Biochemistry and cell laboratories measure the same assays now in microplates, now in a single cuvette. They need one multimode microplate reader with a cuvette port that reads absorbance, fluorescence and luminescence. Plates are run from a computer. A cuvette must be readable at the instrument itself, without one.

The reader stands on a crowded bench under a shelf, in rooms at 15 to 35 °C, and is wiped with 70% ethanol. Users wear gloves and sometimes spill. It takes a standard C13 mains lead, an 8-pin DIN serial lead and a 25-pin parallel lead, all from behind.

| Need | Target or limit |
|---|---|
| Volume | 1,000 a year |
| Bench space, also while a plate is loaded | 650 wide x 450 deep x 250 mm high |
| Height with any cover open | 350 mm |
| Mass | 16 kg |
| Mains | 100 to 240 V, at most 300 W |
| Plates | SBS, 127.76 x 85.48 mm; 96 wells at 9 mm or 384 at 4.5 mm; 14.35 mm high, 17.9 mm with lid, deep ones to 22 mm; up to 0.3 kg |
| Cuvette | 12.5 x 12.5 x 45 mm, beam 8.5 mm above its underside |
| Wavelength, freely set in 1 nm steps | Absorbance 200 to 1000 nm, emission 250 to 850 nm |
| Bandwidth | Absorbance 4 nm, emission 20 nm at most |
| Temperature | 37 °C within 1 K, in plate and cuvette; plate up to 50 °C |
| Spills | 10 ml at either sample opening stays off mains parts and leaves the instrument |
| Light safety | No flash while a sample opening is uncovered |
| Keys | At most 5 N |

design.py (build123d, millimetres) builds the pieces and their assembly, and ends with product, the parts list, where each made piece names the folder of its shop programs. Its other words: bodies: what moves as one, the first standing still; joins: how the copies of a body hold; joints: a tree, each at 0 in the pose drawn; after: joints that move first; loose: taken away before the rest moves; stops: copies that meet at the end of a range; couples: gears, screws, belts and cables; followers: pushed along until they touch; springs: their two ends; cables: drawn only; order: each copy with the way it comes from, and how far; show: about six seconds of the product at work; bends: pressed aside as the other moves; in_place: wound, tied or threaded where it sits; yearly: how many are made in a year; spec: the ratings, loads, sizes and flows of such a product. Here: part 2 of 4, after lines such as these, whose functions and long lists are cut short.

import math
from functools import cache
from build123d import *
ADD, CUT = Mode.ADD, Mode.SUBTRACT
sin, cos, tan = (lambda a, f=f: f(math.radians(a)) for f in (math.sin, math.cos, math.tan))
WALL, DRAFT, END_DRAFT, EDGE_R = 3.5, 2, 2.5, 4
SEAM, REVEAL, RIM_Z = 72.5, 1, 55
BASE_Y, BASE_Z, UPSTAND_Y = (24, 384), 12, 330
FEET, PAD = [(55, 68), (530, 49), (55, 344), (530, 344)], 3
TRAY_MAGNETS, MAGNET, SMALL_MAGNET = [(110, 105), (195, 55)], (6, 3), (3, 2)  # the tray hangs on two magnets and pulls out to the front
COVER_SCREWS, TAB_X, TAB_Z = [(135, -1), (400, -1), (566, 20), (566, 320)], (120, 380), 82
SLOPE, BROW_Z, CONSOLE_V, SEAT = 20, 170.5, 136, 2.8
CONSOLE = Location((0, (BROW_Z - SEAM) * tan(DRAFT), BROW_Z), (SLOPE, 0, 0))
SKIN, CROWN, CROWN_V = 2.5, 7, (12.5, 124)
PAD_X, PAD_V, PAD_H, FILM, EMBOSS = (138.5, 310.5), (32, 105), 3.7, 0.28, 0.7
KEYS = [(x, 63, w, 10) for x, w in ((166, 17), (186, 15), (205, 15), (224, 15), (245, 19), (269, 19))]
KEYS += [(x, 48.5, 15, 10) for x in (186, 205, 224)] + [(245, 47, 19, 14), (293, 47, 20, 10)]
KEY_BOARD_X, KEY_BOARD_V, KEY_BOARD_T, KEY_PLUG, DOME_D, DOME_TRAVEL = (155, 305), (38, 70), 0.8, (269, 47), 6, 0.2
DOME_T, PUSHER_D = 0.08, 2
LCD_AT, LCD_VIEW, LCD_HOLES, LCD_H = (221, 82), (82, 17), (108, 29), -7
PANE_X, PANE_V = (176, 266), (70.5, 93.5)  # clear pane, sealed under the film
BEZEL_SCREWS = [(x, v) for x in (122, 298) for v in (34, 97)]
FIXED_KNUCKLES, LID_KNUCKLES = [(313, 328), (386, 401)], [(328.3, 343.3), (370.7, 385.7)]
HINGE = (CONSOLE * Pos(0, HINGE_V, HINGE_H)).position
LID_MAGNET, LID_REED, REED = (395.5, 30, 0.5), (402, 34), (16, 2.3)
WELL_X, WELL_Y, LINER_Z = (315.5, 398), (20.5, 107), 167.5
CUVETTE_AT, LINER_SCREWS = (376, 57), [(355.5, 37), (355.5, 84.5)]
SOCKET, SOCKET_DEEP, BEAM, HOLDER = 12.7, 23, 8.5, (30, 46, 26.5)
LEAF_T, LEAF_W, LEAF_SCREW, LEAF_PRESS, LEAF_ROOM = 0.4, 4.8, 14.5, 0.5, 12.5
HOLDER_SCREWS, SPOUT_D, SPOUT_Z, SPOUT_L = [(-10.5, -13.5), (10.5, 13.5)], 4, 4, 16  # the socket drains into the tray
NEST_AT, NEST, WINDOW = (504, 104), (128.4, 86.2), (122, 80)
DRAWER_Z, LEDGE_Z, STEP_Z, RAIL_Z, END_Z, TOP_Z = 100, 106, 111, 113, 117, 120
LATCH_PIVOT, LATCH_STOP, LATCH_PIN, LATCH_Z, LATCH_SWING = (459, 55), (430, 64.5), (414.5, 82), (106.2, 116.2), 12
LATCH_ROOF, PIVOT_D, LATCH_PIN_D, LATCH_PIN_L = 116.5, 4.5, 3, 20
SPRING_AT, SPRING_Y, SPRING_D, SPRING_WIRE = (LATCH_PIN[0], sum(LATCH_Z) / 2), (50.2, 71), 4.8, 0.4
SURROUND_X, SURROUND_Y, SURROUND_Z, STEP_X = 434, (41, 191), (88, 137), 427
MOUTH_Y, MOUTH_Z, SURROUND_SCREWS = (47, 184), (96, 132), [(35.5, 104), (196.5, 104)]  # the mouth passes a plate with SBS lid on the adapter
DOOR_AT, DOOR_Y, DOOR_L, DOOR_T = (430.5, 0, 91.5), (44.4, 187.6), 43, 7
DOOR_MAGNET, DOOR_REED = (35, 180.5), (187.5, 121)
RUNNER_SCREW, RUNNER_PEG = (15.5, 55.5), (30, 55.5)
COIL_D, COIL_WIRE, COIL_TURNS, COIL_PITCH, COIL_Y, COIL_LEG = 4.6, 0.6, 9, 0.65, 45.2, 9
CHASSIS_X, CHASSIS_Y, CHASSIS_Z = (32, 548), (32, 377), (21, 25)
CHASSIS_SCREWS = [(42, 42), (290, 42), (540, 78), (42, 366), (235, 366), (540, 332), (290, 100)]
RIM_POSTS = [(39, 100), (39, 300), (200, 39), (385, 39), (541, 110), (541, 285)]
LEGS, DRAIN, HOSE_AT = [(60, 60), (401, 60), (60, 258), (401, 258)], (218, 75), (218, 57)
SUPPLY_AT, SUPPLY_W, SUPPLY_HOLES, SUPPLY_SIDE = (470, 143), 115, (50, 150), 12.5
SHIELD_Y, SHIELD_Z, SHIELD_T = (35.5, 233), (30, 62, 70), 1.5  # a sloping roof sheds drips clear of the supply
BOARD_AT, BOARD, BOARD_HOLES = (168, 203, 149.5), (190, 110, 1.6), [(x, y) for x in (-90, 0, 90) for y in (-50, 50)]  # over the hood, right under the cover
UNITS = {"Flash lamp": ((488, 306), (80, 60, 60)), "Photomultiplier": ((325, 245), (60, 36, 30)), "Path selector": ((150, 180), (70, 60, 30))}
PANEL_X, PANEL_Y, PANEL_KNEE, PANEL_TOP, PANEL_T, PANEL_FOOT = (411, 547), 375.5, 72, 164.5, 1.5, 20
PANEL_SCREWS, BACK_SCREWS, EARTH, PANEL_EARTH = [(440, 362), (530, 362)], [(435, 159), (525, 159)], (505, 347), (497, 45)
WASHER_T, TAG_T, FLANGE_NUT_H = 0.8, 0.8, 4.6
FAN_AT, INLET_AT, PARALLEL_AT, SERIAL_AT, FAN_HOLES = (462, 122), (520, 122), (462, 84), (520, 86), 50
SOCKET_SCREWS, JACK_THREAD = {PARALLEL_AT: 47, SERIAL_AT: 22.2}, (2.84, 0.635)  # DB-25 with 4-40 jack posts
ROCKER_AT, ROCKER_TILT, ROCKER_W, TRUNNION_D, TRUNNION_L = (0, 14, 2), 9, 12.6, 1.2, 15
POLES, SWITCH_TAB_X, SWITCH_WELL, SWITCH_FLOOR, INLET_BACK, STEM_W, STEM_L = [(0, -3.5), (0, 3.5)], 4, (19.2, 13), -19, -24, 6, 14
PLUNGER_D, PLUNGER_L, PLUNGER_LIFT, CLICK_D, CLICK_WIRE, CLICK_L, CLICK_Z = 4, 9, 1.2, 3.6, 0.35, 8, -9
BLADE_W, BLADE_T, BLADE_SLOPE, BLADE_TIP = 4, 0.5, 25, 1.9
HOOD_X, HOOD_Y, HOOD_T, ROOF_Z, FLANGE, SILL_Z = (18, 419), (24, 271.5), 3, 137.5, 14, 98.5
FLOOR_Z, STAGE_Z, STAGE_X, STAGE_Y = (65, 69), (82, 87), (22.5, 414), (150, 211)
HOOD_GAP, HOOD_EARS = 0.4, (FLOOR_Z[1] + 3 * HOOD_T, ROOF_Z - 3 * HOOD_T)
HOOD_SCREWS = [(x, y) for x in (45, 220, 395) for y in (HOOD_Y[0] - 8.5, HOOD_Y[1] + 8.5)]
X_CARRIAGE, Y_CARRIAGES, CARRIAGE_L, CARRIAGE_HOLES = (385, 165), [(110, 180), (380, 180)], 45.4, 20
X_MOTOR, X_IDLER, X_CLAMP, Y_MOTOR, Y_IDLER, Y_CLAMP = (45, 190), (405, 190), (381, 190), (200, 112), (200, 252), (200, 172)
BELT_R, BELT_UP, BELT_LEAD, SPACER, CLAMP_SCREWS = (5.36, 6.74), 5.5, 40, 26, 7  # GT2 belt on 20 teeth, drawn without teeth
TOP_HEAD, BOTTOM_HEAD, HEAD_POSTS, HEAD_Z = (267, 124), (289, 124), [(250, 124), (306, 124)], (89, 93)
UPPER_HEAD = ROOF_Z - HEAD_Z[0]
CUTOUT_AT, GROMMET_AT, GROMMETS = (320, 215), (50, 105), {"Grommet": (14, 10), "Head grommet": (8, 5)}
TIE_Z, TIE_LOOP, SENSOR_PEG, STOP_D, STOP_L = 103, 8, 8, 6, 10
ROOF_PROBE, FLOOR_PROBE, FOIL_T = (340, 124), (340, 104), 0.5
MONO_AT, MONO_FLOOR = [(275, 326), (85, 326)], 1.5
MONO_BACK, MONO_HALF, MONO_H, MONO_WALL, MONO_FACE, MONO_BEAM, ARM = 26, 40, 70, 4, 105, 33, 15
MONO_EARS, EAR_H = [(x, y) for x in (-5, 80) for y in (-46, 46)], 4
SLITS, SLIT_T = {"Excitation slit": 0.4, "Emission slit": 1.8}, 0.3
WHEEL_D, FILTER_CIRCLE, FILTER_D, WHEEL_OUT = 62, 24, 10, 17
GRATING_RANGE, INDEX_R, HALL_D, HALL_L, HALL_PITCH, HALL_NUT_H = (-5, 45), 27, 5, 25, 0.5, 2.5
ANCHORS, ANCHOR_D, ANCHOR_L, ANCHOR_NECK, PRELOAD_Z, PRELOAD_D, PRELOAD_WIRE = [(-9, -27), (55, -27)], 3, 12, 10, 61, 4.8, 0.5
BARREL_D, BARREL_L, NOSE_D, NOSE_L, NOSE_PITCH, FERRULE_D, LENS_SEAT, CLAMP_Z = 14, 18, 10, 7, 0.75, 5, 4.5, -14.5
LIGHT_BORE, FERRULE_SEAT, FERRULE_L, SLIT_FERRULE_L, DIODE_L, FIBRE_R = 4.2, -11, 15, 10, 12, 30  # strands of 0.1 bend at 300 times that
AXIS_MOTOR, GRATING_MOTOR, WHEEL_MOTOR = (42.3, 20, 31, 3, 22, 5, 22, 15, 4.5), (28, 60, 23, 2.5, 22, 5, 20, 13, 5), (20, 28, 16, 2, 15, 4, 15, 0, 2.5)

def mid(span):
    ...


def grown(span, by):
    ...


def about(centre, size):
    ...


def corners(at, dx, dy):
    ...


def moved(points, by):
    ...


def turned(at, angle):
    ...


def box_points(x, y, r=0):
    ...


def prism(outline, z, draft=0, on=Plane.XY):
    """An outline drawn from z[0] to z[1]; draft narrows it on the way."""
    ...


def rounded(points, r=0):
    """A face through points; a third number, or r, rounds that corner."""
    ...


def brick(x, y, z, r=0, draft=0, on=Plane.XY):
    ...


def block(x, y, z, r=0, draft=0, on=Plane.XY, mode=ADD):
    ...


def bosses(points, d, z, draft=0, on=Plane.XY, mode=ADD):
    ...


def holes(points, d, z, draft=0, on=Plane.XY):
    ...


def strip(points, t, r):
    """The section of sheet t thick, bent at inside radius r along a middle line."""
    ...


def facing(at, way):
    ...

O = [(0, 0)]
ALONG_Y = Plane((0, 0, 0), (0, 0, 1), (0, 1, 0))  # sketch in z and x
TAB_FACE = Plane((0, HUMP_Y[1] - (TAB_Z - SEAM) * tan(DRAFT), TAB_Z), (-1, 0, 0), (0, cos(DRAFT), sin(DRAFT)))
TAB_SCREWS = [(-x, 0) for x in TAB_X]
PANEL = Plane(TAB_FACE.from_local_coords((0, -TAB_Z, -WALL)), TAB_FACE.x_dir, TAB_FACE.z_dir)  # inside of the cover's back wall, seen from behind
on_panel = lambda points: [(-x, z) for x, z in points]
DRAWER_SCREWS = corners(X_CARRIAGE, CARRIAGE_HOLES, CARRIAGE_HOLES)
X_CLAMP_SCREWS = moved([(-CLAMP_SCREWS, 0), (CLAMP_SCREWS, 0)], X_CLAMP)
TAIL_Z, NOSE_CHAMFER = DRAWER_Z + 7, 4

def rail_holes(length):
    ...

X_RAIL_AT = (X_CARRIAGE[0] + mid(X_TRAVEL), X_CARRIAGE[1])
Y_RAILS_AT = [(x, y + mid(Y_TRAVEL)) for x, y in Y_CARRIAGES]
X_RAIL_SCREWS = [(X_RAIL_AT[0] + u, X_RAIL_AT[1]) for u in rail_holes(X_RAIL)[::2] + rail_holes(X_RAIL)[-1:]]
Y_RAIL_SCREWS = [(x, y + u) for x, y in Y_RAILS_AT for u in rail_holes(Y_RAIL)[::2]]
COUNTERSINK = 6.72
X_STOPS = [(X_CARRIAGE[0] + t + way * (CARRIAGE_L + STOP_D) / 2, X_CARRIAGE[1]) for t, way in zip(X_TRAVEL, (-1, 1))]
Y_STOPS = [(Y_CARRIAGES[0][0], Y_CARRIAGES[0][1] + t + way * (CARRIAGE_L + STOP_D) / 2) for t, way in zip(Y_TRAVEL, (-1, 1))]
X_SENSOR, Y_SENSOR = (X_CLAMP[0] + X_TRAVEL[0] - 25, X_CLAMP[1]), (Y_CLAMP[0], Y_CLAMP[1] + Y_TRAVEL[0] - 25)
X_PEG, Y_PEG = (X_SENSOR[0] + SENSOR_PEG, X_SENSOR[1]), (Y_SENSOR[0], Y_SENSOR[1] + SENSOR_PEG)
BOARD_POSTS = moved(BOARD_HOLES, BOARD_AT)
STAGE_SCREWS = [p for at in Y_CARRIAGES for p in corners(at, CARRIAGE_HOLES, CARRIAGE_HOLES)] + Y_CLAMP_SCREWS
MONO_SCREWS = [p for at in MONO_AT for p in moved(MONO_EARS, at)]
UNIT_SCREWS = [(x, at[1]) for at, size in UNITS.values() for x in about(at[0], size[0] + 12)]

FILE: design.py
CUTOUT_SCREWS = moved([(-12, 0), (12, 0)], CUTOUT_AT)
# Tapped holes of the plates, by thread
CHASSIS_TAPS = {4: RIM_POSTS + LEGS + MONO_SCREWS + UNIT_SCREWS + PANEL_SCREWS}
FLOOR_TAPS = {4: HOOD_SCREWS, 3: Y_RAIL_SCREWS + Y_STOPS + HEAD_POSTS + [Y_IDLER, Y_SENSOR]}
STAGE_TAPS = {3: X_RAIL_SCREWS + X_STOPS + [X_SENSOR]}
ROOF_TAPS = {3: LINER_SCREWS + CUTOUT_SCREWS + HEAD_POSTS + BOARD_POSTS}
HEAD_TAPS = {NOSE_D: [TOP_HEAD, BOTTOM_HEAD]}


def tapped(taps, z):
    for d, points in taps.items():
        holes(points, d, z)


def slots(points, length, width, angle, z):
    with BuildSketch(Plane.XY.offset(z[0])) as sketch:
        with Locations(*points):
            SlotOverall(length, width, rotation=angle)
    extrude(sketch.sketch, z[1] - z[0], mode=CUT)


def make_chassis():
    with BuildPart() as chassis:
        block(CHASSIS_X, CHASSIS_Y, CHASSIS_Z, 4)
        holes(CHASSIS_SCREWS, 5.5, CHASSIS_Z)
        holes(corners(SUPPLY_AT, *SUPPLY_HOLES) + [EARTH], 4.5, CHASSIS_Z)
        holes([DRAIN, HOSE_AT], 10, CHASSIS_Z)
        slots([(SUPPLY_AT[0] - SUPPLY_W / 2 - 4, y) for y in (100, 140, 180)], 30, 6, 90, CHASSIS_Z)  # under the drip shield's low edge
        tapped(CHASSIS_TAPS, CHASSIS_Z)
    return chassis.part


SHIELD_X = about(SUPPLY_AT[0], SUPPLY_W + SHIELD_T)
SHIELD_LINE = [(SHIELD_X[0], SHIELD_Z[0]), (SHIELD_X[0], SHIELD_Z[1]), (SHIELD_X[1], SHIELD_Z[2]), (SHIELD_X[1], SHIELD_Z[0])]
SHIELD_SCREWS = [(y, CHASSIS_Z[1] + SUPPLY_SIDE) for y in about(SUPPLY_AT[1], SUPPLY_HOLES[1])]


def make_drip_shield():
    with BuildPart() as shield:
        add(prism(strip(SHIELD_LINE, SHIELD_T, SHIELD_T), [-y for y in SHIELD_Y], on=Plane.XZ))
        holes(SHIELD_SCREWS, 4.5, grown(SHIELD_X, SHIELD_T), on=Plane.YZ)
    return shield.part


def make_chamber_floor():
    with BuildPart() as floor:
        block(HOOD_X, grown(HOOD_Y, FLANGE), FLOOR_Z, 3)
        holes(LEGS, 4.5, FLOOR_Z)
        holes([DRAIN], 8, FLOOR_Z)
        holes([Y_PEG], 4, FLOOR_Z)
        holes([TOP_HEAD, BOTTOM_HEAD], GROMMETS["Head grommet"][0], FLOOR_Z)
        holes([GROMMET_AT], GROMMETS["Grommet"][0], FLOOR_Z)
        slots([Y_MOTOR], 25.5, 22.5, 90, FLOOR_Z)  # the motor slides to tighten the belt
        slots(corners(Y_MOTOR, AXIS_MOTOR[2], AXIS_MOTOR[2]), 6.6, 3.6, 90, FLOOR_Z)
        tapped(FLOOR_TAPS, FLOOR_Z)
    return floor.part


def make_stage():
    with BuildPart() as stage:
        block(STAGE_X, STAGE_Y, STAGE_Z, 2)
        holes(corners(X_MOTOR, AXIS_MOTOR[2], AXIS_MOTOR[2]), 3.6, STAGE_Z)
        holes([X_PEG], 4, STAGE_Z)
        slots([X_IDLER], 7.6, 3.6, 0, STAGE_Z)  # the idler slides to tighten the belt
        with Locations(*[(*at, STAGE_Z[1]) for at in STAGE_SCREWS]):
            CounterSinkHole(1.7, COUNTERSINK / 2, counter_sink_angle=90)
        tapped(STAGE_TAPS, STAGE_Z)
    return stage.part


def make_head_plate():
    with BuildPart() as plate:
        block(grown((HEAD_POSTS[0][0], HEAD_POSTS[1][0]), 6), about(TOP_HEAD[1], 20), HEAD_Z, 3)
        holes(HEAD_POSTS, 3.6, HEAD_Z)
        tapped(HEAD_TAPS, HEAD_Z)
    return plate.part


def make_hood():
    (x0, x1), (y0, y1), t = grown(HOOD_X, -HOOD_T / 2), grown(HOOD_Y, -HOOD_T / 2), HOOD_T
    foot, top = FLOOR_Z[1], ROOF_Z - t / 2
    hat = strip([(HOOD_Y[0] - FLANGE, foot + t / 2), (y0, foot + t / 2), (y0, top), (y1, top), (y1, foot + t / 2), (HOOD_Y[1] + FLANGE, foot + t / 2)], t, t)
    with BuildPart() as hood:
        add(prism(hat, grown(HOOD_X, -2 * t), on=Plane.YZ))
        add(prism(strip([(x0, foot + HOOD_GAP), (x0, top), (x1, top), (x1, foot + HOOD_GAP)], t, t), (-HOOD_Y[0] - 2 * t, -HOOD_Y[1] + 2 * t), on=Plane.XZ))
        add([brick(grown(HOOD_X, -t - HOOD_GAP), about(y, t), HOOD_EARS) for y in (y0, y1)])  # the walls close the corners
        add([brick(about(x, t), HOOD_Y, (foot + HOOD_GAP, HOOD_EARS[1])) for x in (x0, x1)])
        block((HOOD_X[1] - 2 * t - 1, HOOD_X[1]), MOUTH_Y, (SILL_Z, ROOF_Z), mode=CUT)
        holes(HOOD_SCREWS, 4.5, (foot, foot + t))
        holes(moved(HOLDER_SCREWS, CUVETTE_AT), 3.4, (ROOF_Z - t, ROOF_Z))
        holes([TOP_HEAD], NOSE_D + 1, (ROOF_Z - t, ROOF_Z))
        tapped(ROOF_TAPS, (ROOF_Z - t, ROOF_Z))
        holes(SURROUND_SCREWS, 3, about(x1, t), on=Plane.YZ)
    return hood.part


ROOF_HEATER, FLOOR_HEATER, BLANKET_T = ((28, 408), (34, 264)), ((68, 394), (52, 272)), 6
HEATER_WINDOW = (90, 345), (80, 220)  # the heat goes in near the walls, which lose it
HEAD_WINDOW = box_points(grown((HEAD_POSTS[0][0], HEAD_POSTS[1][0]), 8), about(TOP_HEAD[1], 24), 3)
SILL_Y, GASKET_Z = grown(SURROUND_Y, 0.2), (SURROUND_Z[0] - 5.5, SURROUND_Z[0] - 0.2, SURROUND_Z[0] + 6)
# Flat pieces from a steel-rule die: thickness, outline, windows, round holes by diameter.
PADS = {
    "Blanket": (BLANKET_T, box_points(*ROOF_HEATER, 5)[:1] + [(350, 34, 3), (350, 90, 3), (393, 90, 3), (393, 34, 3)] + box_points(*ROOF_HEATER, 5)[1:],
                [HEAD_WINDOW, box_points(about(CUTOUT_AT[0], 36), about(CUTOUT_AT[1], 20), 3)], {9: BOARD_POSTS, 16: [ROOF_PROBE]}),
    "Floor blanket": (BLANKET_T, box_points(*FLOOR_HEATER, 5), [HEAD_WINDOW, box_points(about(Y_MOTOR[0], 50), (66, 145), 3), box_points(about(Y_STOPS[0][0], 10), (133, 266), 3)],
                      {9: Y_RAIL_SCREWS[3:] + [Y_IDLER], 16: [FLOOR_PROBE]}),
    "Wall blanket": (BLANKET_T, box_points(about(0, 164), about(0, 52), 3), [], {}),
    "Holder gasket": (5, box_points(about(0, HOLDER[0]), about(0, HOLDER[1]), 2), [box_points(about(0, HOLDER[0] - 10), about(0, HOLDER[1] - 10), 2)], {}),
    "Sill gasket": (4, [(y, GASKET_Z[k], 1) for y, k in ((SILL_Y[0] - 8, 0), (SILL_Y[1] + 8, 0), (SILL_Y[1] + 8, 2), (SILL_Y[1], 2), (SILL_Y[1], 1), (SILL_Y[0], 1), (SILL_Y[0], 2), (SILL_Y[0] - 8, 2))], [], {}),
    "Motor collar": (2, box_points(about(Y_MOTOR[0], 48), (87, 147), 5), [box_points(about(Y_MOTOR[0], 40), (91, 143), 1)], {}),
    "Display pane": (KEY_BOARD_T, box_points(PANE_X, PANE_V, 1), [], {}),
}


def make_pad(name, t=None):
    thick, outline, windows, round_holes = PADS[name]
    with BuildPart() as pad:
        add(prism(rounded(outline), (0, t or thick)))
        for window in windows:
            add(prism(rounded(window), (0, thick)), mode=CUT)
        tapped(round_holes, (0, thick))
    return pad.part


def make_heater(blanket):
    with BuildPart() as heater:
        add(make_pad(blanket, FOIL_T))
        block(*HEATER_WINDOW, (0, FOIL_T), 5, mode=CUT)
    return heater.part


CLAMP_H, CLAMP_BACK, FLAG_SHORT, BELT_SLOT, BELT_DOWN, JAW = 10.5, 13, 1.5, (3.2, 6.5), 7.5, (22, 6, 1.5)
TOOTH_D, TOOTH_GAPS = 1.1, [(x, BELT_R[0] - 0.2) for x in range(-10, 11, 2)]  # GT2: pitch 2, 0.75 deep


def make_belt_clamp():
    """Hangs under the part that it moves and takes five teeth of each end of the belt; the fin is the home sensor's flag."""
    outline = [(12, -4.3, 1), (12, CLAMP_BACK, 1), (-12, CLAMP_BACK, 1), (-12, 0.8, 2.6), (-20, 0.8), (-20, -0.8), (-12, -0.8, 2.6), (-12, -4.3, 0.8)]
    with BuildPart() as clamp:
        add(prism(rounded(outline), (0, -CLAMP_H)))
        block((-13, 13), (BELT_R[0], BELT_R[0] + BELT_SLOT[0]), (-CLAMP_H, BELT_SLOT[1] - CLAMP_H), mode=CUT)
        holes(TOOTH_GAPS, TOOTH_D, (-CLAMP_H, BELT_SLOT[1] - CLAMP_H))
        block((-21, -12), (-5, 5), (-CLAMP_H, FLAG_SHORT - CLAMP_H), mode=CUT)
        holes([(-CLAMP_SCREWS, 0), (CLAMP_SCREWS, 0)], 3, (0, -CLAMP_H))
        holes([(-BELT_DOWN, x) for x in (-CLAMP_SCREWS, CLAMP_SCREWS)], 3, (7, CLAMP_BACK), on=ALONG_Y)
    return clamp.part


def make_block(length, width, high):
    with BuildPart() as part:
        block(about(0, length), about(0, width), (0, high))
    return part.part


PANEL_LEG = Plane((0, PANEL_Y, 0), (-1, 0, 0), (0, 1, 0))  # the outer face of the panel's lower part
PORT_SCREWS = [(x, at[1]) for at, pitch in SOCKET_SCREWS.items() for x in about(at[0], pitch)]


def panel_line():
    """Foot, leg, a crank out to the cover's back wall, and the face that lies against it."""
    y, z = PANEL_Y - PANEL_T / 2, CHASSIS_Z[1] + PANEL_T / 2
    knee, top = (tuple(PANEL.from_local_coords((0, v, -PANEL_T / 2)))[1:] for v in (PANEL_KNEE, PANEL_TOP))
    return [(PANEL_Y - PANEL_FOOT, z), (y, z), (y, knee[1] - (knee[0] - y)), knee, top]


def make_rear_panel():
    with BuildPart() as panel:
        add(prism(strip(panel_line(), PANEL_T, PANEL_T), PANEL_X, on=Plane.YZ))
        holes(PANEL_SCREWS, 4.5, (CHASSIS_Z[1], CHASSIS_Z[1] + PANEL_T))
        holes(on_panel([PANEL_EARTH]), 4.5, (0, -PANEL_T), on=PANEL_LEG)
        with BuildSketch(PANEL):
            with Locations(*on_panel([FAN_AT])):
                for k in range(-3, 4):  # finger guard
                    with Locations((7.5 * k, 0)):
                        SlotOverall(round(2 * math.sqrt(28**2 - (7.5 * k) ** 2)), 5, rotation=90)
                with GridLocations(FAN_HOLES, FAN_HOLES, 2, 2):
                    Circle(2.6)
            with Locations(*on_panel([INLET_AT])):
                RectangleRounded(27.5, 47.5, 1)
            with Locations(*on_panel([PARALLEL_AT])):
                RectangleRounded(41.8, 11.4, 3)
            with Locations(*on_panel([SERIAL_AT])):
                Circle(7.8)
            with Locations(*on_panel(PORT_SCREWS)):
                Circle(1.6)
            with Locations(*on_panel(BACK_SCREWS)):
                Circle(1.5)
        extrude(amount=-PANEL_T, mode=CUT)
    return panel.part


def make_main_board():
    with BuildPart() as board:
        block(about(0, BOARD[0]), about(0, BOARD[1]), (0, BOARD[2]))
        holes(BOARD_HOLES, 3.2, (0, BOARD[2]))
    return board.part


# ---------------------------------------------------------------- optics
WHEEL_SEAT = Plane((MONO_FACE, 0, MONO_BEAM), (sin(1), 0, -cos(1)), (-cos(1), 0, -sin(1)))  # the drafted end wall
MONO_PORTS = [Rot(0, 0, a) * Location(Plane((MONO_FACE + 0.12, 0, MONO_BEAM), (0, 0, 1), (-1, 0, 0))) for a in (ARM, -ARM)]


GRATING, MOUNT_HUB, WING_Y, WING_TOP, LUG_D = (26, 6), (50, 62), -30, 58, 5
WING_X, LUG_R = (-GRATING[1] - 6, -GRATING[1]), LUG_D / 2 - (MONO_H - MONO_WALL - WING_TOP) * tan(1)
LUGS = [turned((x + way * LUG_R, -22), angle) for x, way, angle in zip(WING_X, (-1, 1), GRATING_RANGE)]  # the mount's wing swings between them
BACK_SEAT = Plane((mid(MOUNT_HUB) * tan(1) - MONO_BACK, 0, mid(MOUNT_HUB)), (0, 1, 0), (cos(1), 0, -sin(1)))
HALL_SEATS = [BACK_SEAT, Plane(WHEEL_SEAT.location * Pos(-INDEX_R, 0))]


def mono_outline(inset=0):
    """The end wall has a facet square to each beam."""
    face, half = MONO_FACE + MONO_BEAM * tan(1) - inset, MONO_HALF - inset
    kink, corner = face * tan(ARM / 2), (face - half * sin(ARM)) / cos(ARM)
    side = [(inset - MONO_BACK, half, 10 - inset), (corner, half, max(6 - inset, 3.5)), (face, kink)]
    return rounded(side + [(x, -y, *r) for x, y, *r in side[::-1]])


def mono_body(inset):
    body = prism(mono_outline(inset), (0, MONO_H - inset), 1)
    return body.fillet(MONO_WALL - inset / 2, body.edges().group_by(Axis.Z)[-1])


def make_mono_housing(drilled=True):
    with BuildPart() as housing:
        add(mono_body(0))
        add([brick(about(x, 14), about(y - math.copysign(3, y), 16), (0, EAR_H), 4, 1) for x, y in MONO_EARS])
        add(mono_body(MONO_WALL), mode=CUT)
        bosses(LUGS, LUG_D, (MONO_H - MONO_WALL, MOUNT_HUB[0] + 2), 1)
        holes(MONO_EARS, 4.8, (0, EAR_H))
        holes(O, GRATING_MOTOR[4] + 0.3, (MONO_H, MONO_H - MONO_WALL), 0.6)
        holes(corners((0, 0), GRATING_MOTOR[2], GRATING_MOTOR[2]), 3, (MONO_H, MONO_H - MONO_WALL))
        if drilled:
            for port in MONO_PORTS:
                holes(O, NOSE_D, (-1, 6), on=Plane(port))
            for seat in HALL_SEATS:
                holes(O, HALL_D, (-1, 5), on=seat)
            holes(ANCHORS[1:], ANCHOR_D, (MONO_H, MONO_H - MONO_WALL))
            holes(O, WHEEL_MOTOR[4] + 0.5, (-1, 6), on=WHEEL_SEAT)
            holes(corners((0, 0), WHEEL_MOTOR[2], WHEEL_MOTOR[2]), 2.4, (-1, 6), on=WHEEL_SEAT)
    return housing.part


def make_mono_floor():
    with BuildPart() as floor:
        block((-MONO_BACK, MONO_FACE + 1), about(0, 102), (-MONO_FLOOR, 0), 5)
        holes(MONO_EARS, 4.5, (-MONO_FLOOR, 0))
    return floor.part


def make_grating_mount():
    """Holds the grating's vertex on the motor's axis."""
    (low, high), foot = MOUNT_HUB, MONO_BEAM - GRATING[0] / 2
    back = [(10, foot), (10, high), (-10, high), (-10, WING_TOP, 3), (WING_Y, WING_TOP), (WING_Y, low), (-10, low, 3), (-10, foot)]
    with BuildPart() as mount:
        add(prism(rounded(back), WING_X, on=Plane.YZ))
        block((WING_X[1], 6), (-10, 10), MOUNT_HUB)
        holes(ANCHORS[:1], ANCHOR_D, MOUNT_HUB)
        holes([(0, mid(MOUNT_HUB))], SMALL_MAGNET[0] + 0.1, (WING_X[0], WING_X[0] + SMALL_MAGNET[1]), on=Plane.YZ)
        holes(O, GRATING_MOTOR[5], MOUNT_HUB)
        holes([(0, mid(MOUNT_HUB))], 3, (0, 6), on=Plane.YZ)
    return mount.part


WHEEL_T, WHEEL_HUB = 3, (12, 8)
FILTER_HOLES, WHEEL_MAGNET = [turned((FILTER_CIRCLE, 0), 45 * k) for k in range(8)], turned((INDEX_R, 0), 157.5)


def make_filter_wheel():
    """Three order-sorting filters, each opposite an open hole for the other beam."""
    with BuildPart() as wheel:
        bosses(O, WHEEL_D, (0, -WHEEL_T))
        bosses(O, WHEEL_HUB[0], (-WHEEL_T, -WHEEL_T - WHEEL_HUB[1]))
        holes(O, WHEEL_MOTOR[5], (0, -12))
        holes(FILTER_HOLES, FILTER_D + 0.1, (0, -WHEEL_T))
        holes([WHEEL_MAGNET], SMALL_MAGNET[0] + 0.1, (0, -WHEEL_T))
        holes([(0, -WHEEL_T - WHEEL_HUB[1] / 2)], 3, (0, 6), on=Plane.YZ)
    return wheel.part


PRELOAD_L = ANCHORS[1][0] - ANCHORS[0][0] - ANCHOR_D


def make_grating_spring():
    with BuildPart() as spring:
        bosses(O, PRELOAD_D, (0, PRELOAD_L))
        holes(O, PRELOAD_D - 2 * PRELOAD_WIRE, (0, PRELOAD_L))
    return spring.part


RELIEF, LENS_BORE = (8.8, 1.3), 6.1


def make_barrel():
    with BuildPart() as barrel:
        bosses(O, BARREL_D, (0, -BARREL_L))
        bosses(O, RELIEF[0], (0, RELIEF[1]))
        bosses(O, NOSE_D, (RELIEF[1], NOSE_L))
        chamfer(barrel.edges().group_by(Axis.Z)[-1], 0.5)
        holes(O, LIGHT_BORE, (-BARREL_L, NOSE_L))
        holes(O, FERRULE_D, (-BARREL_L, FERRULE_SEAT))
        holes(O, LENS_BORE, (LENS_SEAT, NOSE_L))
        holes([(0, CLAMP_Z)], 3, (0, BARREL_D), on=Plane.YZ)
    return barrel.part


def make_slit(width):
    with BuildPart() as slit:
        bosses(O, 5.9, (0, SLIT_T))
        block(about(0, 3.5), about(0, width), (0, SLIT_T), mode=CUT)
    return slit.part


# ---------------------------------------------------------------- bought parts
def make_screw(standard, d, length):
    with BuildPart() as screw:
        bosses(O, d, (0, -length))
        if standard == "ISO10642":
            bosses(O, 2.24 * d, (0, -0.62 * d), 45)
        elif standard != "ISO4026":
            across, high, edge = {"ISO7380": (1.9, 0.55, 0.45), "ISO4762": (1.85, 1, 0.1)}.get(standard, (1.88, 0.8, 0.45))
            bosses(O, across * d, (0, high * d))
            fillet(screw.edges().group_by(Axis.Z)[-1], edge * d)
        with BuildSketch(screw.faces().sort_by(Axis.Z)[-1]):
            if standard in ("ISO7045", "TAPPING"):
                Rectangle(0.9 * d, 0.25 * d)
                Rectangle(0.25 * d, 0.9 * d)
            else:
                RegularPolygon(0.3 * d, 6)
        extrude(amount=-0.4 * d, mode=CUT)
    return screw.part


def make_sleeve(d, bore, z):
    with BuildPart() as sleeve:
        bosses(O, d, z)
        if bore:
            holes(O, bore, z)
    return sleeve.part


def make_standoff(d, length, stud):
    with BuildPart() as standoff:
        with BuildSketch():
            RegularPolygon({JACK_THREAD[0]: 4.75, 3: 5.5, 4: 7}[d] / 2, 6, major_radius=False, rotation=30)
        extrude(amount=length)
        bosses(O, d, (0, -stud))
        holes(O, d, (length, length - min(9, length - 1)))
    return standoff.part


def make_slit_ferrule():
    """Its nose ends 0.2 behind the slit."""
    with BuildPart() as ferrule:
        bosses(O, FERRULE_D - 0.04, (0, SLIT_FERRULE_L))
        bosses(O, LIGHT_BORE - 0.1, (0, FERRULE_SEAT - LENS_SEAT + 0.2))
    return ferrule.part


def make_anchor():
    with BuildPart() as anchor:
        bosses(O, ANCHOR_D, (0, ANCHOR_L))
        holes(O, ANCHOR_D, about(ANCHOR_NECK, 0.8))
        bosses(O, ANCHOR_D / 2, about(ANCHOR_NECK, 0.8))
    return anchor.part


def make_foot():
    with BuildPart() as foot:
        bosses(O, 20, (0, -PAD), 28)
    return foot.part


def make_rail(length):
    """Miniature ball rail, size 12."""
    with BuildPart() as rail:
        add(rail_section(length, 0))
        with Locations(*[(u, 0, 8) for u in rail_holes(length)]):
            CounterBoreHole(1.75, 3, 4.5)
    return rail.part


def rail_section(length, play):
    side = [(6 + play, 0), (6 + play, 3.6), (5 + play, 4.6), (5 + play, 5.4), (6 + play, 6.4), (6 + play, 8 + play)]
    return prism(rounded(side + [(-y, z) for y, z in side[::-1]]), about(0, length), on=Plane.YZ)

def make_carriage():
    with BuildPart() as carriage:
        block(about(0, 32.4), about(0, 27), (3, 13))
        block(about(0, CARRIAGE_L), about(0, 26), (3, 12.5))
        add(rail_section(CARRIAGE_L, 0.05), mode=CUT)
        holes(corners((0, 0), CARRIAGE_HOLES, CARRIAGE_HOLES), 3, (13, 9.5))
    return carriage.part


def make_motor(size):
    square, length, pitch, thread, pilot, shaft, _, _, deep = size
    with BuildPart() as motor:
        block(about(0, square), about(0, square), (0, -length))
        chamfer(motor.edges().filter_by(Axis.Z), square / 14)
        bosses(O, pilot, (0, 2))
        holes(O, shaft + 0.1, (2, -10))
        holes(O, shaft + 3, (-10, -12.1))
        holes(corners((0, 0), pitch, pitch), thread, (0, -deep))
    return motor.part


def make_motor_shaft(size):
    d, length, flat = size[5:8]
    with BuildPart() as shaft:
        bosses(O, d, (length, -10.05))
        bosses(O, d + 2.8, (-10.05, -12.05))
        if flat:
            block((d / 2 - 0.5, d), (-d, d), (length, length - flat), mode=CUT)
    return shaft.part


def make_pulley(bore, hub):
    """20 teeth GT2; z = 0 is the middle of the belt."""
    with BuildPart() as pulley:
        bosses(O, 2 * BELT_R[0], (-3.5, 3.5))
        bosses(O, 16, (-3.5, -4.4))
        bosses(O, 16, (3.5, 4.4 + hub))
        holes(O, bore, (-5, 12))
        if hub:
            holes([(0, 8)], 3, (0, 8), on=Plane.YZ)
    return pulley.part


def make_idler_hub():
    with BuildPart() as hub:
        bosses(O, 5.9, (-4.6, 4.6))
        bosses(O, 8, (-4.6, -BELT_UP))
        bosses(O, 8, (4.6, 5))
        holes(O, 3.1, (-6, 6))
    return hub.part


def make_belt(length):
    with BuildPart() as belt:
        with BuildSketch():
            with Locations((length / 2, 0)):
                SlotCenterToCenter(length, 2 * BELT_R[1])
                SlotCenterToCenter(length, 2 * BELT_R[0], mode=CUT)
        extrude(amount=3, both=True)
    return belt.part


def make_home_sensor():
    with BuildPart() as sensor:
        block((-4, 11), (-4.3, 4.3), (0, 2))
        block((5, 11), (-4.3, 4.3), (0, 10))
        block((5, 11), (-1.6, 1.6), (3, 10), mode=CUT)
        bosses([(SENSOR_PEG, 0)], 3.8, (0, -2))  # keeps it straight, and takes the lead down through the plate
        holes(O, 3.2, (0, 2))
    return sensor.part


def make_grating():
    size, thick = GRATING
    with BuildPart() as grating:
        block((-thick, 2), about(0, size), about(MONO_BEAM, size))
        with Locations((100, 0, MONO_BEAM)):
            Sphere(100, mode=CUT)
    return grating.part


def make_lens():
    with BuildPart() as lens:
        with BuildSketch(Plane.XZ):
            with BuildLine():
                Polyline((0, 2.5), (0, 0), (3, 0), (3, 1.2))
                RadiusArc((3, 1.2), (0, 2.5), -4.12)
            make_face()
        revolve()
    return lens.part


def make_unit(size):
    """A boxed module with two feet; all its fibres leave by one port at its left end."""
    length, width, high = size
    with BuildPart() as unit:
        block(about(0, length), about(0, width), (0, high), 2)
        block(about(0, length + 22), about(0, 14), (0, 2), 2)
        bosses([(-width / 3, high / 2)], 8, (0, -length / 2 - 8), on=Plane.YZ)
        holes([(x, 0) for x in about(0, length + 12)], 4.5, (0, 2))
    return unit.part


SUPPLY_TAPS = [(way * SUPPLY_W / 2, way * (SUPPLY_W / 2 - 5.5)) for way in (-1, 1)]


def make_supply():
    with BuildPart() as supply:
        block(about(0, SUPPLY_W), (-107.5, 90.5), (0, 30))
        block(about(0, SUPPLY_W), (90.5, 107.5), (0, 6))
        block((-54, 33), (92, 106), (6, 22))  # terminals, under their cover
        add([brick((-45, 45), about(y, 4), (30, 28)) for y in range(-96, 81, 11)], mode=CUT)
        holes(corners((0, 0), *SUPPLY_HOLES), 4, (0, 4))
        for x in SUPPLY_TAPS:
            holes(moved(SHIELD_SCREWS, (-SUPPLY_AT[1], -CHASSIS_Z[1])), 4, x, on=Plane.YZ)
    return supply.part


ROCKER = Pos(ROCKER_AT) * Rot(0, -ROCKER_TILT, 0)
OFF_STOP = (ROCKER * Pos(STEM_W / 2, 0, -STEM_L)).position.X
PLUNGER_NOSE = (ROCKER * Pos(0, 0, CLICK_Z - PLUNGER_L + PLUNGER_D / 2)).position
RIDGE_Z = PLUNGER_NOSE.Z + PLUNGER_NOSE.X * tan(BLADE_SLOPE) - (PLUNGER_D + BLADE_T) / 2 / cos(BLADE_SLOPE)
BLADE_LINE = [(x, RIDGE_Z - abs(x) * tan(BLADE_SLOPE)) for x in (-BLADE_TIP, 0, SWITCH_TAB_X)] + [(SWITCH_TAB_X, INLET_BACK)]
CONTACT_X = -PLUNGER_NOSE.X - (PLUNGER_D + BLADE_T) / 2
CONTACT_LINE = [(CONTACT_X, PLUNGER_NOSE.Z + 1.5), (CONTACT_X, SWITCH_FLOOR + 2), (-SWITCH_TAB_X, SWITCH_FLOOR + 0.5), (-SWITCH_TAB_X, INLET_BACK)]
SWITCH_TABS = corners(ROCKER_AT, 2 * SWITCH_TAB_X, 2 * POLES[1][1])


def make_inlet():
    """IEC C14 inlet with two-pole switch, and a drawer for the 5 x 20 fuse, T 4 A."""
    with BuildPart() as inlet:
        block(about(0, 31), about(0, 51.5), (0, 3), 2)
        block(about(0, 27.1), about(0, 47.1), (0, INLET_BACK), 2.3)
        add(prism(rounded([(-12.3, -21.8), (12.3, -21.8), (12.3, -10.2), (7.3, -5.2), (-7.3, -5.2), (-12.3, -10.2)]), (3, -13.5)), mode=CUT)
        pins = [(-7, -15.5), (7, -15.5), (0, -11.5)]
        add([brick(about(x, 2), about(y, 4), (-14, 1.5)) for x, y in pins])
        add([brick(about(x, 0.8), about(y, 4.8), (INLET_BACK, -32)) for x, y in pins + SWITCH_TABS])
        add([brick(about(x, BLADE_T), about(y, BLADE_W), (SWITCH_FLOOR, INLET_BACK)) for x, y in SWITCH_TABS], mode=CUT)
        block(about(0, SWITCH_WELL[0]), about(ROCKER_AT[1], SWITCH_WELL[1]), (3, -6), mode=CUT)
        block((-SWITCH_WELL[0] / 2, OFF_STOP), about(ROCKER_AT[1], SWITCH_WELL[1]), (0, SWITCH_FLOOR), mode=CUT)
        holes([(ROCKER_AT[2], 0)], TRUNNION_D + 0.1, about(ROCKER_AT[1], TRUNNION_L + 0.4), on=ALONG_Y)
        block(about(0, 24), about(0.3, 8), (3, 2.5), mode=CUT)
        add([prism(rounded([(s * 13.2, -PANEL_T - 0.1), (s * 14.3, -PANEL_T - 0.1), (s * 13.2, -8.5)]), (-4, 4), on=Plane.XZ) for s in (-1, 1)])
    return inlet.part


def make_rocker():
    with BuildPart() as rocker:
        add(prism(rounded([(-8.8, 3.2), (0, 1.8), (8.8, 3.2), (8.2, -3), (-8.2, -3)]), about(0, ROCKER_W), on=Plane.XZ))
        bosses(O, TRUNNION_D, about(0, TRUNNION_L), on=ALONG_Y)
        block(about(0, STEM_W), about(0, ROCKER_W), (0, -STEM_L))
        holes(POLES, PLUNGER_D + 0.1, (CLICK_Z + CLICK_L, -STEM_L))
    return rocker.part


def make_plunger():
    with BuildPart() as plunger:
        bosses(O, PLUNGER_D, (0, PLUNGER_L - PLUNGER_D / 2))
        with Locations((0, 0, PLUNGER_L - PLUNGER_D / 2)):
            Sphere(PLUNGER_D / 2)
    return plunger.part


def make_contact(line):
    """A strip of silvered hard brass that runs through the switch's floor to its tab."""
    with BuildPart() as contact:
        add(prism(strip(line, BLADE_T, BLADE_T), about(0, BLADE_W), on=Plane.XZ))
    return contact.part


def make_port(shell, pitch, thread):
    """A data socket, screwed behind the panel."""
    with BuildPart() as port:
        block(about(0, pitch + 7), about(0, shell[1] + 3), (-PANEL_T, -PANEL_T - 4), 3)
        block(about(0, shell[0]), about(0, shell[1]), (3, -14), shell[2])
        block(about(0, shell[0] - 2), about(0, shell[1] - 2), (3, 1), shell[2] - 1, mode=CUT)
        holes([(x, 0) for x in about(0, pitch)], thread, (0, -6))
    return port.part


def make_fan_frame():
    with BuildPart() as frame:
        block(about(0, 60), about(0, 60), (0, 25), 4)
        holes(O, 57, (0, 25))
        bosses(O, 31, (0, 3))
        add([brick((-29, 29), (-1.5, 1.5), (0, 3)), brick((-1.5, 1.5), (-29, 29), (0, 3))])
        bosses(O, 8, (3, 20))
        holes(corners((0, 0), FAN_HOLES, FAN_HOLES), 4.3, (0, 25))
    return frame.part


def make_fan_rotor():
    with BuildPart() as rotor:
        bosses(O, 31, (3.5, 24))
        holes(O, 8.1, (3.5, 20.2))
        add([brick((14, 26.5), (-7, 7), (-0.5, 0.5), on=Plane(Pos(0, 0, 14) * Rot(0, 0, k * 360 / 7) * Rot(50, 0, 0))) for k in range(7)])
    return rotor.part


def make_display():
    with BuildPart() as display:
        block(about(0, 116), about(0, 37), (0, -1.6))
        block(about(0, 97), about(0, 26), (0, 7.9))
        holes(corners((0, 0), *LCD_HOLES), 2.6, (0, -1.6))
    return display.part


def make_key_dome():
    """The pusher on its carrier reaches up to the key's embossing."""
    high = DOME_TRAVEL + DOME_T
    radius = (DOME_D**2 / 4 + high**2) / (2 * high)
    with BuildPart() as dome:
        with Locations((0, 0, high - radius)):
            Sphere(radius)
            Sphere(radius - DOME_T, mode=CUT)
        split(bisect_by=Plane.XY)
        bosses(O, PUSHER_D, (high - DOME_T / 2, EMBOSS - 0.01))
    return dome.part


def make_cutout():
    with BuildPart() as cutout:
        bosses(O, 16, (0, 11))
        block(about(0, 32), about(0, 8), (0, 0.8), 3.5)
        add([brick(about(0, 6.3), about(y, 0.8), (11, 20)) for y in (-5, 5)])
        holes([(-12, 0), (12, 0)], 3.4, (0, 1))
    return cutout.part


def make_earth_tag():
    with BuildPart() as tag:
        bosses(O, 8, (0, TAG_T))
        block((0, 9), (-1.6, 1.6), (0, TAG_T))
        bosses([(0, 2.2)], 4.3, (7, 17), on=Plane.YZ)
        holes(O, 4.3, (0, TAG_T))
    return tag.part


def make_nut(d, across, high, flange=0):
    with BuildPart() as nut:
        with BuildSketch():
            RegularPolygon(across / 2, 6, major_radius=False)
        extrude(amount=high)
        if flange:
            bosses(O, flange, (0, 0.8))
        holes(O, d, (0, high))
    return nut.part


def make_grommet(d, bore):
    with BuildPart() as grommet:
        bosses(O, d, FLOOR_Z)
        bosses(O, d + 1.4, (FLOOR_Z[0], FLOOR_Z[0] - 1.5), 25)
        bosses(O, d + 4, (FLOOR_Z[1], FLOOR_Z[1] + 1.5))
        holes(O, bore, grown(FLOOR_Z, 2))
    return grommet.part


def make_sealant():
    """Keeps light out of the seams and bend reliefs at one end of the hood. It cures on the hood alone, which stays free to lift off."""
    t, foot, half = HOOD_T, FLOOR_Z[1], (HOOD_Y[1] - HOOD_Y[0]) / 2
    with BuildPart() as sealant:
        block((0, t), (0, half), (foot, foot + HOOD_GAP))
        block((t, 2 * t), (half - t, half + t), (foot, HOOD_EARS[0]))
        block((t, t + HOOD_GAP), (half - t, half), HOOD_EARS)
        block((0, 2 * t), (half - 2 * t, half), (HOOD_EARS[1], ROOF_Z))
        mirror(about=Plane.XZ)
    return sealant.part


def make_cable_tie():
    """Holds the stage's two leads to a motor spacer."""
    with BuildPart() as tie:
        with BuildSketch():
            with Locations((0, -TIE_LOOP / 2)):
                SlotCenterToCenter(TIE_LOOP, 8, rotation=90)
                SlotCenterToCenter(TIE_LOOP, 6, rotation=90, mode=CUT)
        extrude(amount=1.25, both=True)
    return tie.part


def make_cuvette():
    with BuildPart() as cuvette:
        block(about(0, 12.5), about(0, 12.5), (0, 45))
        block(about(0, 10), about(0, 10), (1.25, 45), mode=CUT)
    return cuvette.part


# ---------------------------------------------------------------- places; a fastener's z points the way it comes from
def above(points, z):
    return [Pos(*at[:2], z) for at in points]


def below(points, z):
    return [Pos(*at, z) * Rot(180, 0, 0) for at in points]


def within(frames, places):
    return [frame * place for frame in frames for place in places]


def set_screws(frames, tip, length, z):
    return within(frames, [Location(Plane((tip + length, 0, z), (0, 0, 1), (1, 0, 0)))])


HOME, TURNED, TIE_AT = [Location()], Rot(0, 0, 90), corners(X_MOTOR, AXIS_MOTOR[2], AXIS_MOTOR[2])[2]
MONOS = above(MONO_AT, CHASSIS_Z[1] + MONO_FLOOR)
GRATING_MOTORS, WHEEL_MOTORS = within(MONOS, below(O, MONO_H)), within(MONOS, [WHEEL_SEAT.location])
WHEELS = within(WHEEL_MOTORS, above(O, WHEEL_OUT))
CUVETTE_BEAM = ROOF_Z + HOLDER[2] - SOCKET_DEEP + BEAM
HOLDER_PORTS = [Location(Plane((CUVETTE_AT[0] - a * HOLDER[0] / 2, CUVETTE_AT[1] - b * HOLDER[1] / 2, CUVETTE_BEAM), (0, 0, 1), (a, b, 0))) for a, b in ((1, 0), (0, -1), (-1, 0))]
SLIT_BARRELS = within(MONOS, MONO_PORTS)
FIBRE_BARRELS = below([TOP_HEAD], HEAD_Z[1] + UPPER_HEAD) + [Pos(*BOTTOM_HEAD, HEAD_Z[0]) * TURNED] + HOLDER_PORTS[:2]
DIODE_BARRELS = [Pos(*TOP_HEAD, HEAD_Z[0]) * TURNED, HOLDER_PORTS[2]]
BARRELS = SLIT_BARRELS + FIBRE_BARRELS + DIODE_BARRELS
X_BELT, Y_BELT = Pos(*X_MOTOR, STAGE_Z[1] + BELT_UP), Pos(*Y_MOTOR, FLOOR_Z[1] + BELT_UP) * TURNED
AXIS_MOTORS = below([X_MOTOR], STAGE_Z[1] + SPACER) + [Pos(*Y_MOTOR, FLOOR_Z[0]) * TURNED]
IDLERS = [Pos(*X_IDLER, STAGE_Z[1] + BELT_UP), Pos(*Y_IDLER, FLOOR_Z[1] + BELT_UP)]
CLAMPS = [Pos(*X_CLAMP, DRAWER_Z), Pos(*Y_CLAMP, STAGE_Z[0]) * TURNED]
LEAVES = [Pos(*CUVETTE_AT, ROOF_Z + HOLDER[2]) * Rot(0, 0, a) for a in (0, 180)]
DOOR, REAR = Pos(*DOOR_AT), [PANEL.location]
INLET, FAN = within(REAR, above(on_panel([INLET_AT]), 0)), within(REAR, below(on_panel([FAN_AT]), -PANEL_T))
EARTHS = above([EARTH], CHASSIS_Z[1]) + [p * Rot(0, 0, -90) for p in within([PANEL_LEG.location], below(on_panel([PANEL_EARTH]), -PANEL_T))]
STOPS = above(X_STOPS, STAGE_Z[1]) + above(Y_STOPS, FLOOR_Z[1])
motor_holes = lambda size: corners((0, 0), size[2], size[2])

# name: standard, diameter, length, places; set screws, and the screws of stage, drawer and latch, go in with medium thread lock
SCREWS = {
    "Shield screw": ("ISO7380", 4, 6, [facing((x, *at), (way, 0, 0)) for x, way in zip(grown(SHIELD_X, SHIELD_T / 2), (-1, 1)) for at in SHIELD_SCREWS]),
    "Chassis screw": ("ISO7380", 4, 10, above(CHASSIS_SCREWS, CHASSIS_Z[1])),
    "Rim screw": ("ISO7380", 4, 10, above(RIM_POSTS, RIM_Z + WALL + WASHER_T)),
    "Cover screw": ("ISO7045", 3, 8, below(COVER_SCREWS, SEAM - 3)),
    "Tab screw": ("ISO7045", 3, 8, within([TAB_FACE.location], above(TAB_SCREWS, 0))),
    "Back screw": ("ISO7045", 3, 8, within(REAR, above(on_panel(BACK_SCREWS), WALL))),
    "Supply screw": ("ISO7380", 4, 8, below(corners(SUPPLY_AT, *SUPPLY_HOLES), CHASSIS_Z[0] - WASHER_T)),
    "Board screw": ("ISO7380", 3, 6, above(BOARD_POSTS, BOARD_AT[2] + BOARD[2])),
    "Unit screw": ("ISO7380", 4, 6, above(UNIT_SCREWS, CHASSIS_Z[1] + 2)),
    "Panel screw": ("ISO7380", 4, 6, above(PANEL_SCREWS, CHASSIS_Z[1] + PANEL_T)),
    "Earth screw": ("ISO7380", 4, 16, below([EARTH], CHASSIS_Z[0]) + within([PANEL_LEG.location], above(on_panel([PANEL_EARTH]), 0))),
    "Fan screw": ("TAPPING", 4.8, 13, within(REAR, above(on_panel(corners(FAN_AT, FAN_HOLES, FAN_HOLES)), 0))),
    "Port screw": ("ISO7380", 3, 6, within(REAR, above(on_panel(PORT_SCREWS[2:]), 0))),
    "Monochromator screw": ("ISO7380", 4, 10, within(MONOS, above(MONO_EARS, EAR_H))),
    "Grating motor screw": ("ISO4762", 2.5, 8, within(GRATING_MOTORS, above(motor_holes(GRATING_MOTOR), MONO_WALL))),
    "Wheel motor screw": ("ISO4762", 2, 6, within(WHEEL_MOTORS, above(motor_holes(WHEEL_MOTOR), MONO_WALL))),
    "Mount set screw": ("ISO4026", 3, 4, set_screws(MONOS, 2, 4, mid(MOUNT_HUB))),
    "Wheel set screw": ("ISO4026", 3, 4, set_screws(WHEELS, WHEEL_MOTOR[5] / 2, 4, -WHEEL_T - WHEEL_HUB[1] / 2)),
    "Barrel set screw": ("ISO4026", 3, 4, set_screws(BARRELS, FERRULE_D / 2 - 0.02, 4, CLAMP_Z)),
    "Floor screw": ("ISO7380", 4, 10, above(LEGS, FLOOR_Z[1])),
    "Cross rail screw": ("ISO4762", 3, 8, above(Y_RAIL_SCREWS, FLOOR_Z[1] + 3.5)),
    "Long rail screw": ("ISO4762", 3, 8, above(X_RAIL_SCREWS, STAGE_Z[1] + 3.5)),
    "Stop screw": ("ISO7380", 3, 14, within(STOPS, above(O, STOP_L))),
    "Stage screw": ("ISO10642", 3, 8, above(STAGE_SCREWS, STAGE_Z[1])),
    "Cross motor screw": ("ISO7380", 3, 8, above(moved(motor_holes(AXIS_MOTOR), Y_MOTOR), FLOOR_Z[1])),
    "Long motor screw": ("ISO4762", 3, 35, below(moved(motor_holes(AXIS_MOTOR), X_MOTOR), STAGE_Z[0])),
    "Pulley set screw": ("ISO4026", 3, 5, set_screws([X_BELT, Y_BELT], 2, 5, 8)),
    "Idler screw": ("ISO7380", 3, 20, within(IDLERS, above(O, 5))),
    "Belt set screw": ("ISO4026", 3, 5, within(CLAMPS, [facing((x, BELT_R[1] + JAW[2] + 5, -BELT_DOWN), (0, 1, 0)) for x in (-CLAMP_SCREWS, CLAMP_SCREWS)])),
    "Sensor screw": ("ISO7380", 3, 5, above([X_SENSOR], STAGE_Z[1] + 2) + above([Y_SENSOR], FLOOR_Z[1] + 2)),
    "Head screw": ("ISO7380", 3, 8, above(HEAD_POSTS, HEAD_Z[1]) + above(HEAD_POSTS, HEAD_Z[1] + UPPER_HEAD)),
    "Drawer screw": ("ISO4762", 3, 10, above(DRAWER_SCREWS, TAIL_Z)),
    "Clamp screw": ("ISO4762", 3, 12, above(X_CLAMP_SCREWS, TAIL_Z)),
    "Latch screw": ("ISO7045", 3, 10, above([LATCH_PIVOT, LATCH_STOP], TOP_Z)),
    "Hood screw": ("ISO7380", 4, 8, above(HOOD_SCREWS, FLOOR_Z[1] + HOOD_T)),
    "Holder screw": ("ISO7380", 3, 8, below(moved(HOLDER_SCREWS, CUVETTE_AT), ROOF_Z - HOOD_T)),
    "Leaf screw": ("ISO7380", 3, 4, within(LEAVES, above([(0, LEAF_SCREW)], LEAF_T))),
    "Cut-out screw": ("ISO7380", 3, 4, above(CUTOUT_SCREWS, ROOF_Z + 0.8)),
    "Surround screw": ("ISO7380", 3, 6, [facing((HOOD_X[1] + SKIN, y, z), (1, 0, 0)) for y, z in SURROUND_SCREWS]),
    "Runner screw": ("TAPPING", 2.2, 6.5, within([DOOR], above([RUNNER_SCREW], DOOR_T / 2 + 1.8))),
    "Liner screw": ("ISO7045", 3, 8, above(LINER_SCREWS, LINER_Z + SKIN)),
    "Bezel screw": ("ISO7380", 3, 8, within([CONSOLE], below(BEZEL_SCREWS, -SEAT - WALL))),
    "Display screw": ("TAPPING", 2.2, 6.5, within([CONSOLE], below(corners(LCD_AT, *LCD_HOLES), LCD_H - 1.6))),
}
# name: thread, length, stud, material, places; stainless steel and nylon lead little heat out of the chamber
STANDOFFS = {
    "Rim post": (4, 30, 8, "brass", above(RIM_POSTS, CHASSIS_Z[1])),
    "Chamber leg": (4, 40, 8, "stainless steel", above(LEGS, CHASSIS_Z[1])),
    "Board post": (3, 12, 4, "PA6", above(BOARD_POSTS, ROOF_Z)),
    "Head post": (3, 20, 6, "brass", above(HEAD_POSTS, FLOOR_Z[1])),
    "Liner post": (3, 30, 4, "brass", above(LINER_SCREWS, ROOF_Z)),
    "Jack post": (JACK_THREAD[0], 5, 5, "brass", within(REAR, above(on_panel(PORT_SCREWS[:2]), 0))),
}
PLACES = {name: row[-1] for name, row in (SCREWS | STANDOFFS).items()} | {
    **dict.fromkeys(["Base", "Tray", "Rim", "Cover", "Chassis", "Drip shield", "Rear panel", "Chamber floor", "Stage", "Hood", "Liner", "Surround", "Drawer", "Latch"], HOME),
    **dict.fromkeys(["Bezel", "Keypad", "Lid", "Shroud"], [CONSOLE]),
    **dict.fromkeys(["Monochromator housing", "Monochromator floor", "Grating mount", "Grating"], MONOS),
    **{name: [Pos(*at, CHASSIS_Z[1]) * Rot(0, 0, 180 * (name == "Path selector"))] for name, (at, _) in UNITS.items()},
    "Head plate": HOME + above(O, UPPER_HEAD),
    "Foot": above(FEET, PAD),
    "Magnet": above(TRAY_MAGNETS, BASE_Z) + below(TRAY_MAGNETS, BASE_Z) + within([CONSOLE], below([LID_MAGNET[:2]], LID_MAGNET[2])) + within([DOOR], above([DOOR_MAGNET], SKIN - DOOR_T / 2)),
    "Reed switch": [CONSOLE * below([LID_REED], -SEAT - WALL)[0] * TURNED, Location(Plane((STEP_X - SKIN, *DOOR_REED), (0, 0, 1), (-1, 0, 0)))],
    "Sill gasket": [Plane.YZ.offset(HOOD_X[1] + SKIN).location],
    "Display pane": [CONSOLE * Pos(0, 0, PAD_H - KEY_BOARD_T)],
    "Holder gasket": above([CUVETTE_AT], ROOF_Z + HOLDER[2]),
    "Spout": [facing((CUVETTE_AT[0], CUVETTE_AT[1] - (HOLDER[1] - SPOUT_L) / 2, ROOF_Z + SPOUT_Z), (0, -1, 0))],
    "Rim washer": above(RIM_POSTS, RIM_Z + WALL),
    "Supply washer": below(corners(SUPPLY_AT, *SUPPLY_HOLES), CHASSIS_Z[0]),
    "Chassis insert": above(CHASSIS_SCREWS, CHASSIS_Z[0]),
    "Cover insert": below(COVER_SCREWS, SEAM),
    "Tab insert": within([TAB_FACE.location], above(TAB_SCREWS, -WALL)),
    "Bezel insert": within([CONSOLE], below(BEZEL_SCREWS, -SEAT)),
    "Key board": [CONSOLE * Pos(0, 0, PAD_H - KEY_BOARD_T)],
    "Key dome": within([CONSOLE], above(sorted(KEYS), PAD_H)),
    "Display": [CONSOLE * Pos(*LCD_AT, LCD_H)],
    "Lid pin": [facing((x, HINGE.Y, HINGE.Z), (way, 0, 0)) for x, way in ((FIXED_KNUCKLES[0][0] + 30, -1), (FIXED_KNUCKLES[1][1] - 30, 1))],
    "Cuvette holder": above([CUVETTE_AT], ROOF_Z),
    "Cuvette leaf": LEAVES,
    "Cuvette": above([CUVETTE_AT], CUVETTE_BEAM - BEAM),
    "Adapter": above([NEST_AT], LEDGE_Z),
    "Latch pivot": above([LATCH_PIVOT, LATCH_STOP], LATCH_ROOF),
    "Latch pin": below([LATCH_PIN], LATCH_Z[1]),
    "Latch spring": [facing((SPRING_AT[0], SPRING_Y[1], SPRING_AT[1]), (0, -1, 0))],
    "Door": [DOOR],
    "Door runner": [DOOR],
    "Door spring": [DOOR * Location(Plane((0, COIL_Y, 0), (1, 0, 0), (0, 1, 0)))],
    "Front door pin": [DOOR * facing((0, SURROUND_Y[0] + 20, 0), (0, -1, 0))],
    "Rear door pin": [DOOR * facing((0, SURROUND_Y[1] - 12, 0), (0, 1, 0))],
    "Long rail": above([X_RAIL_AT], STAGE_Z[1]),
    "Long carriage": above([X_CARRIAGE], STAGE_Z[1]),
    "Cross rail": [p * TURNED for p in above(Y_RAILS_AT, FLOOR_Z[1])],
    "Cross carriage": [p * TURNED for p in above(Y_CARRIAGES, FLOOR_Z[1])],
    "Axis motor": AXIS_MOTORS,
    "Axis motor shaft": AXIS_MOTORS,
    "Motor spacer": above(moved(motor_holes(AXIS_MOTOR), X_MOTOR), STAGE_Z[1]),
    "Pulley": [X_BELT, Y_BELT],
    "Idler": IDLERS,
    "Idler hub": IDLERS,
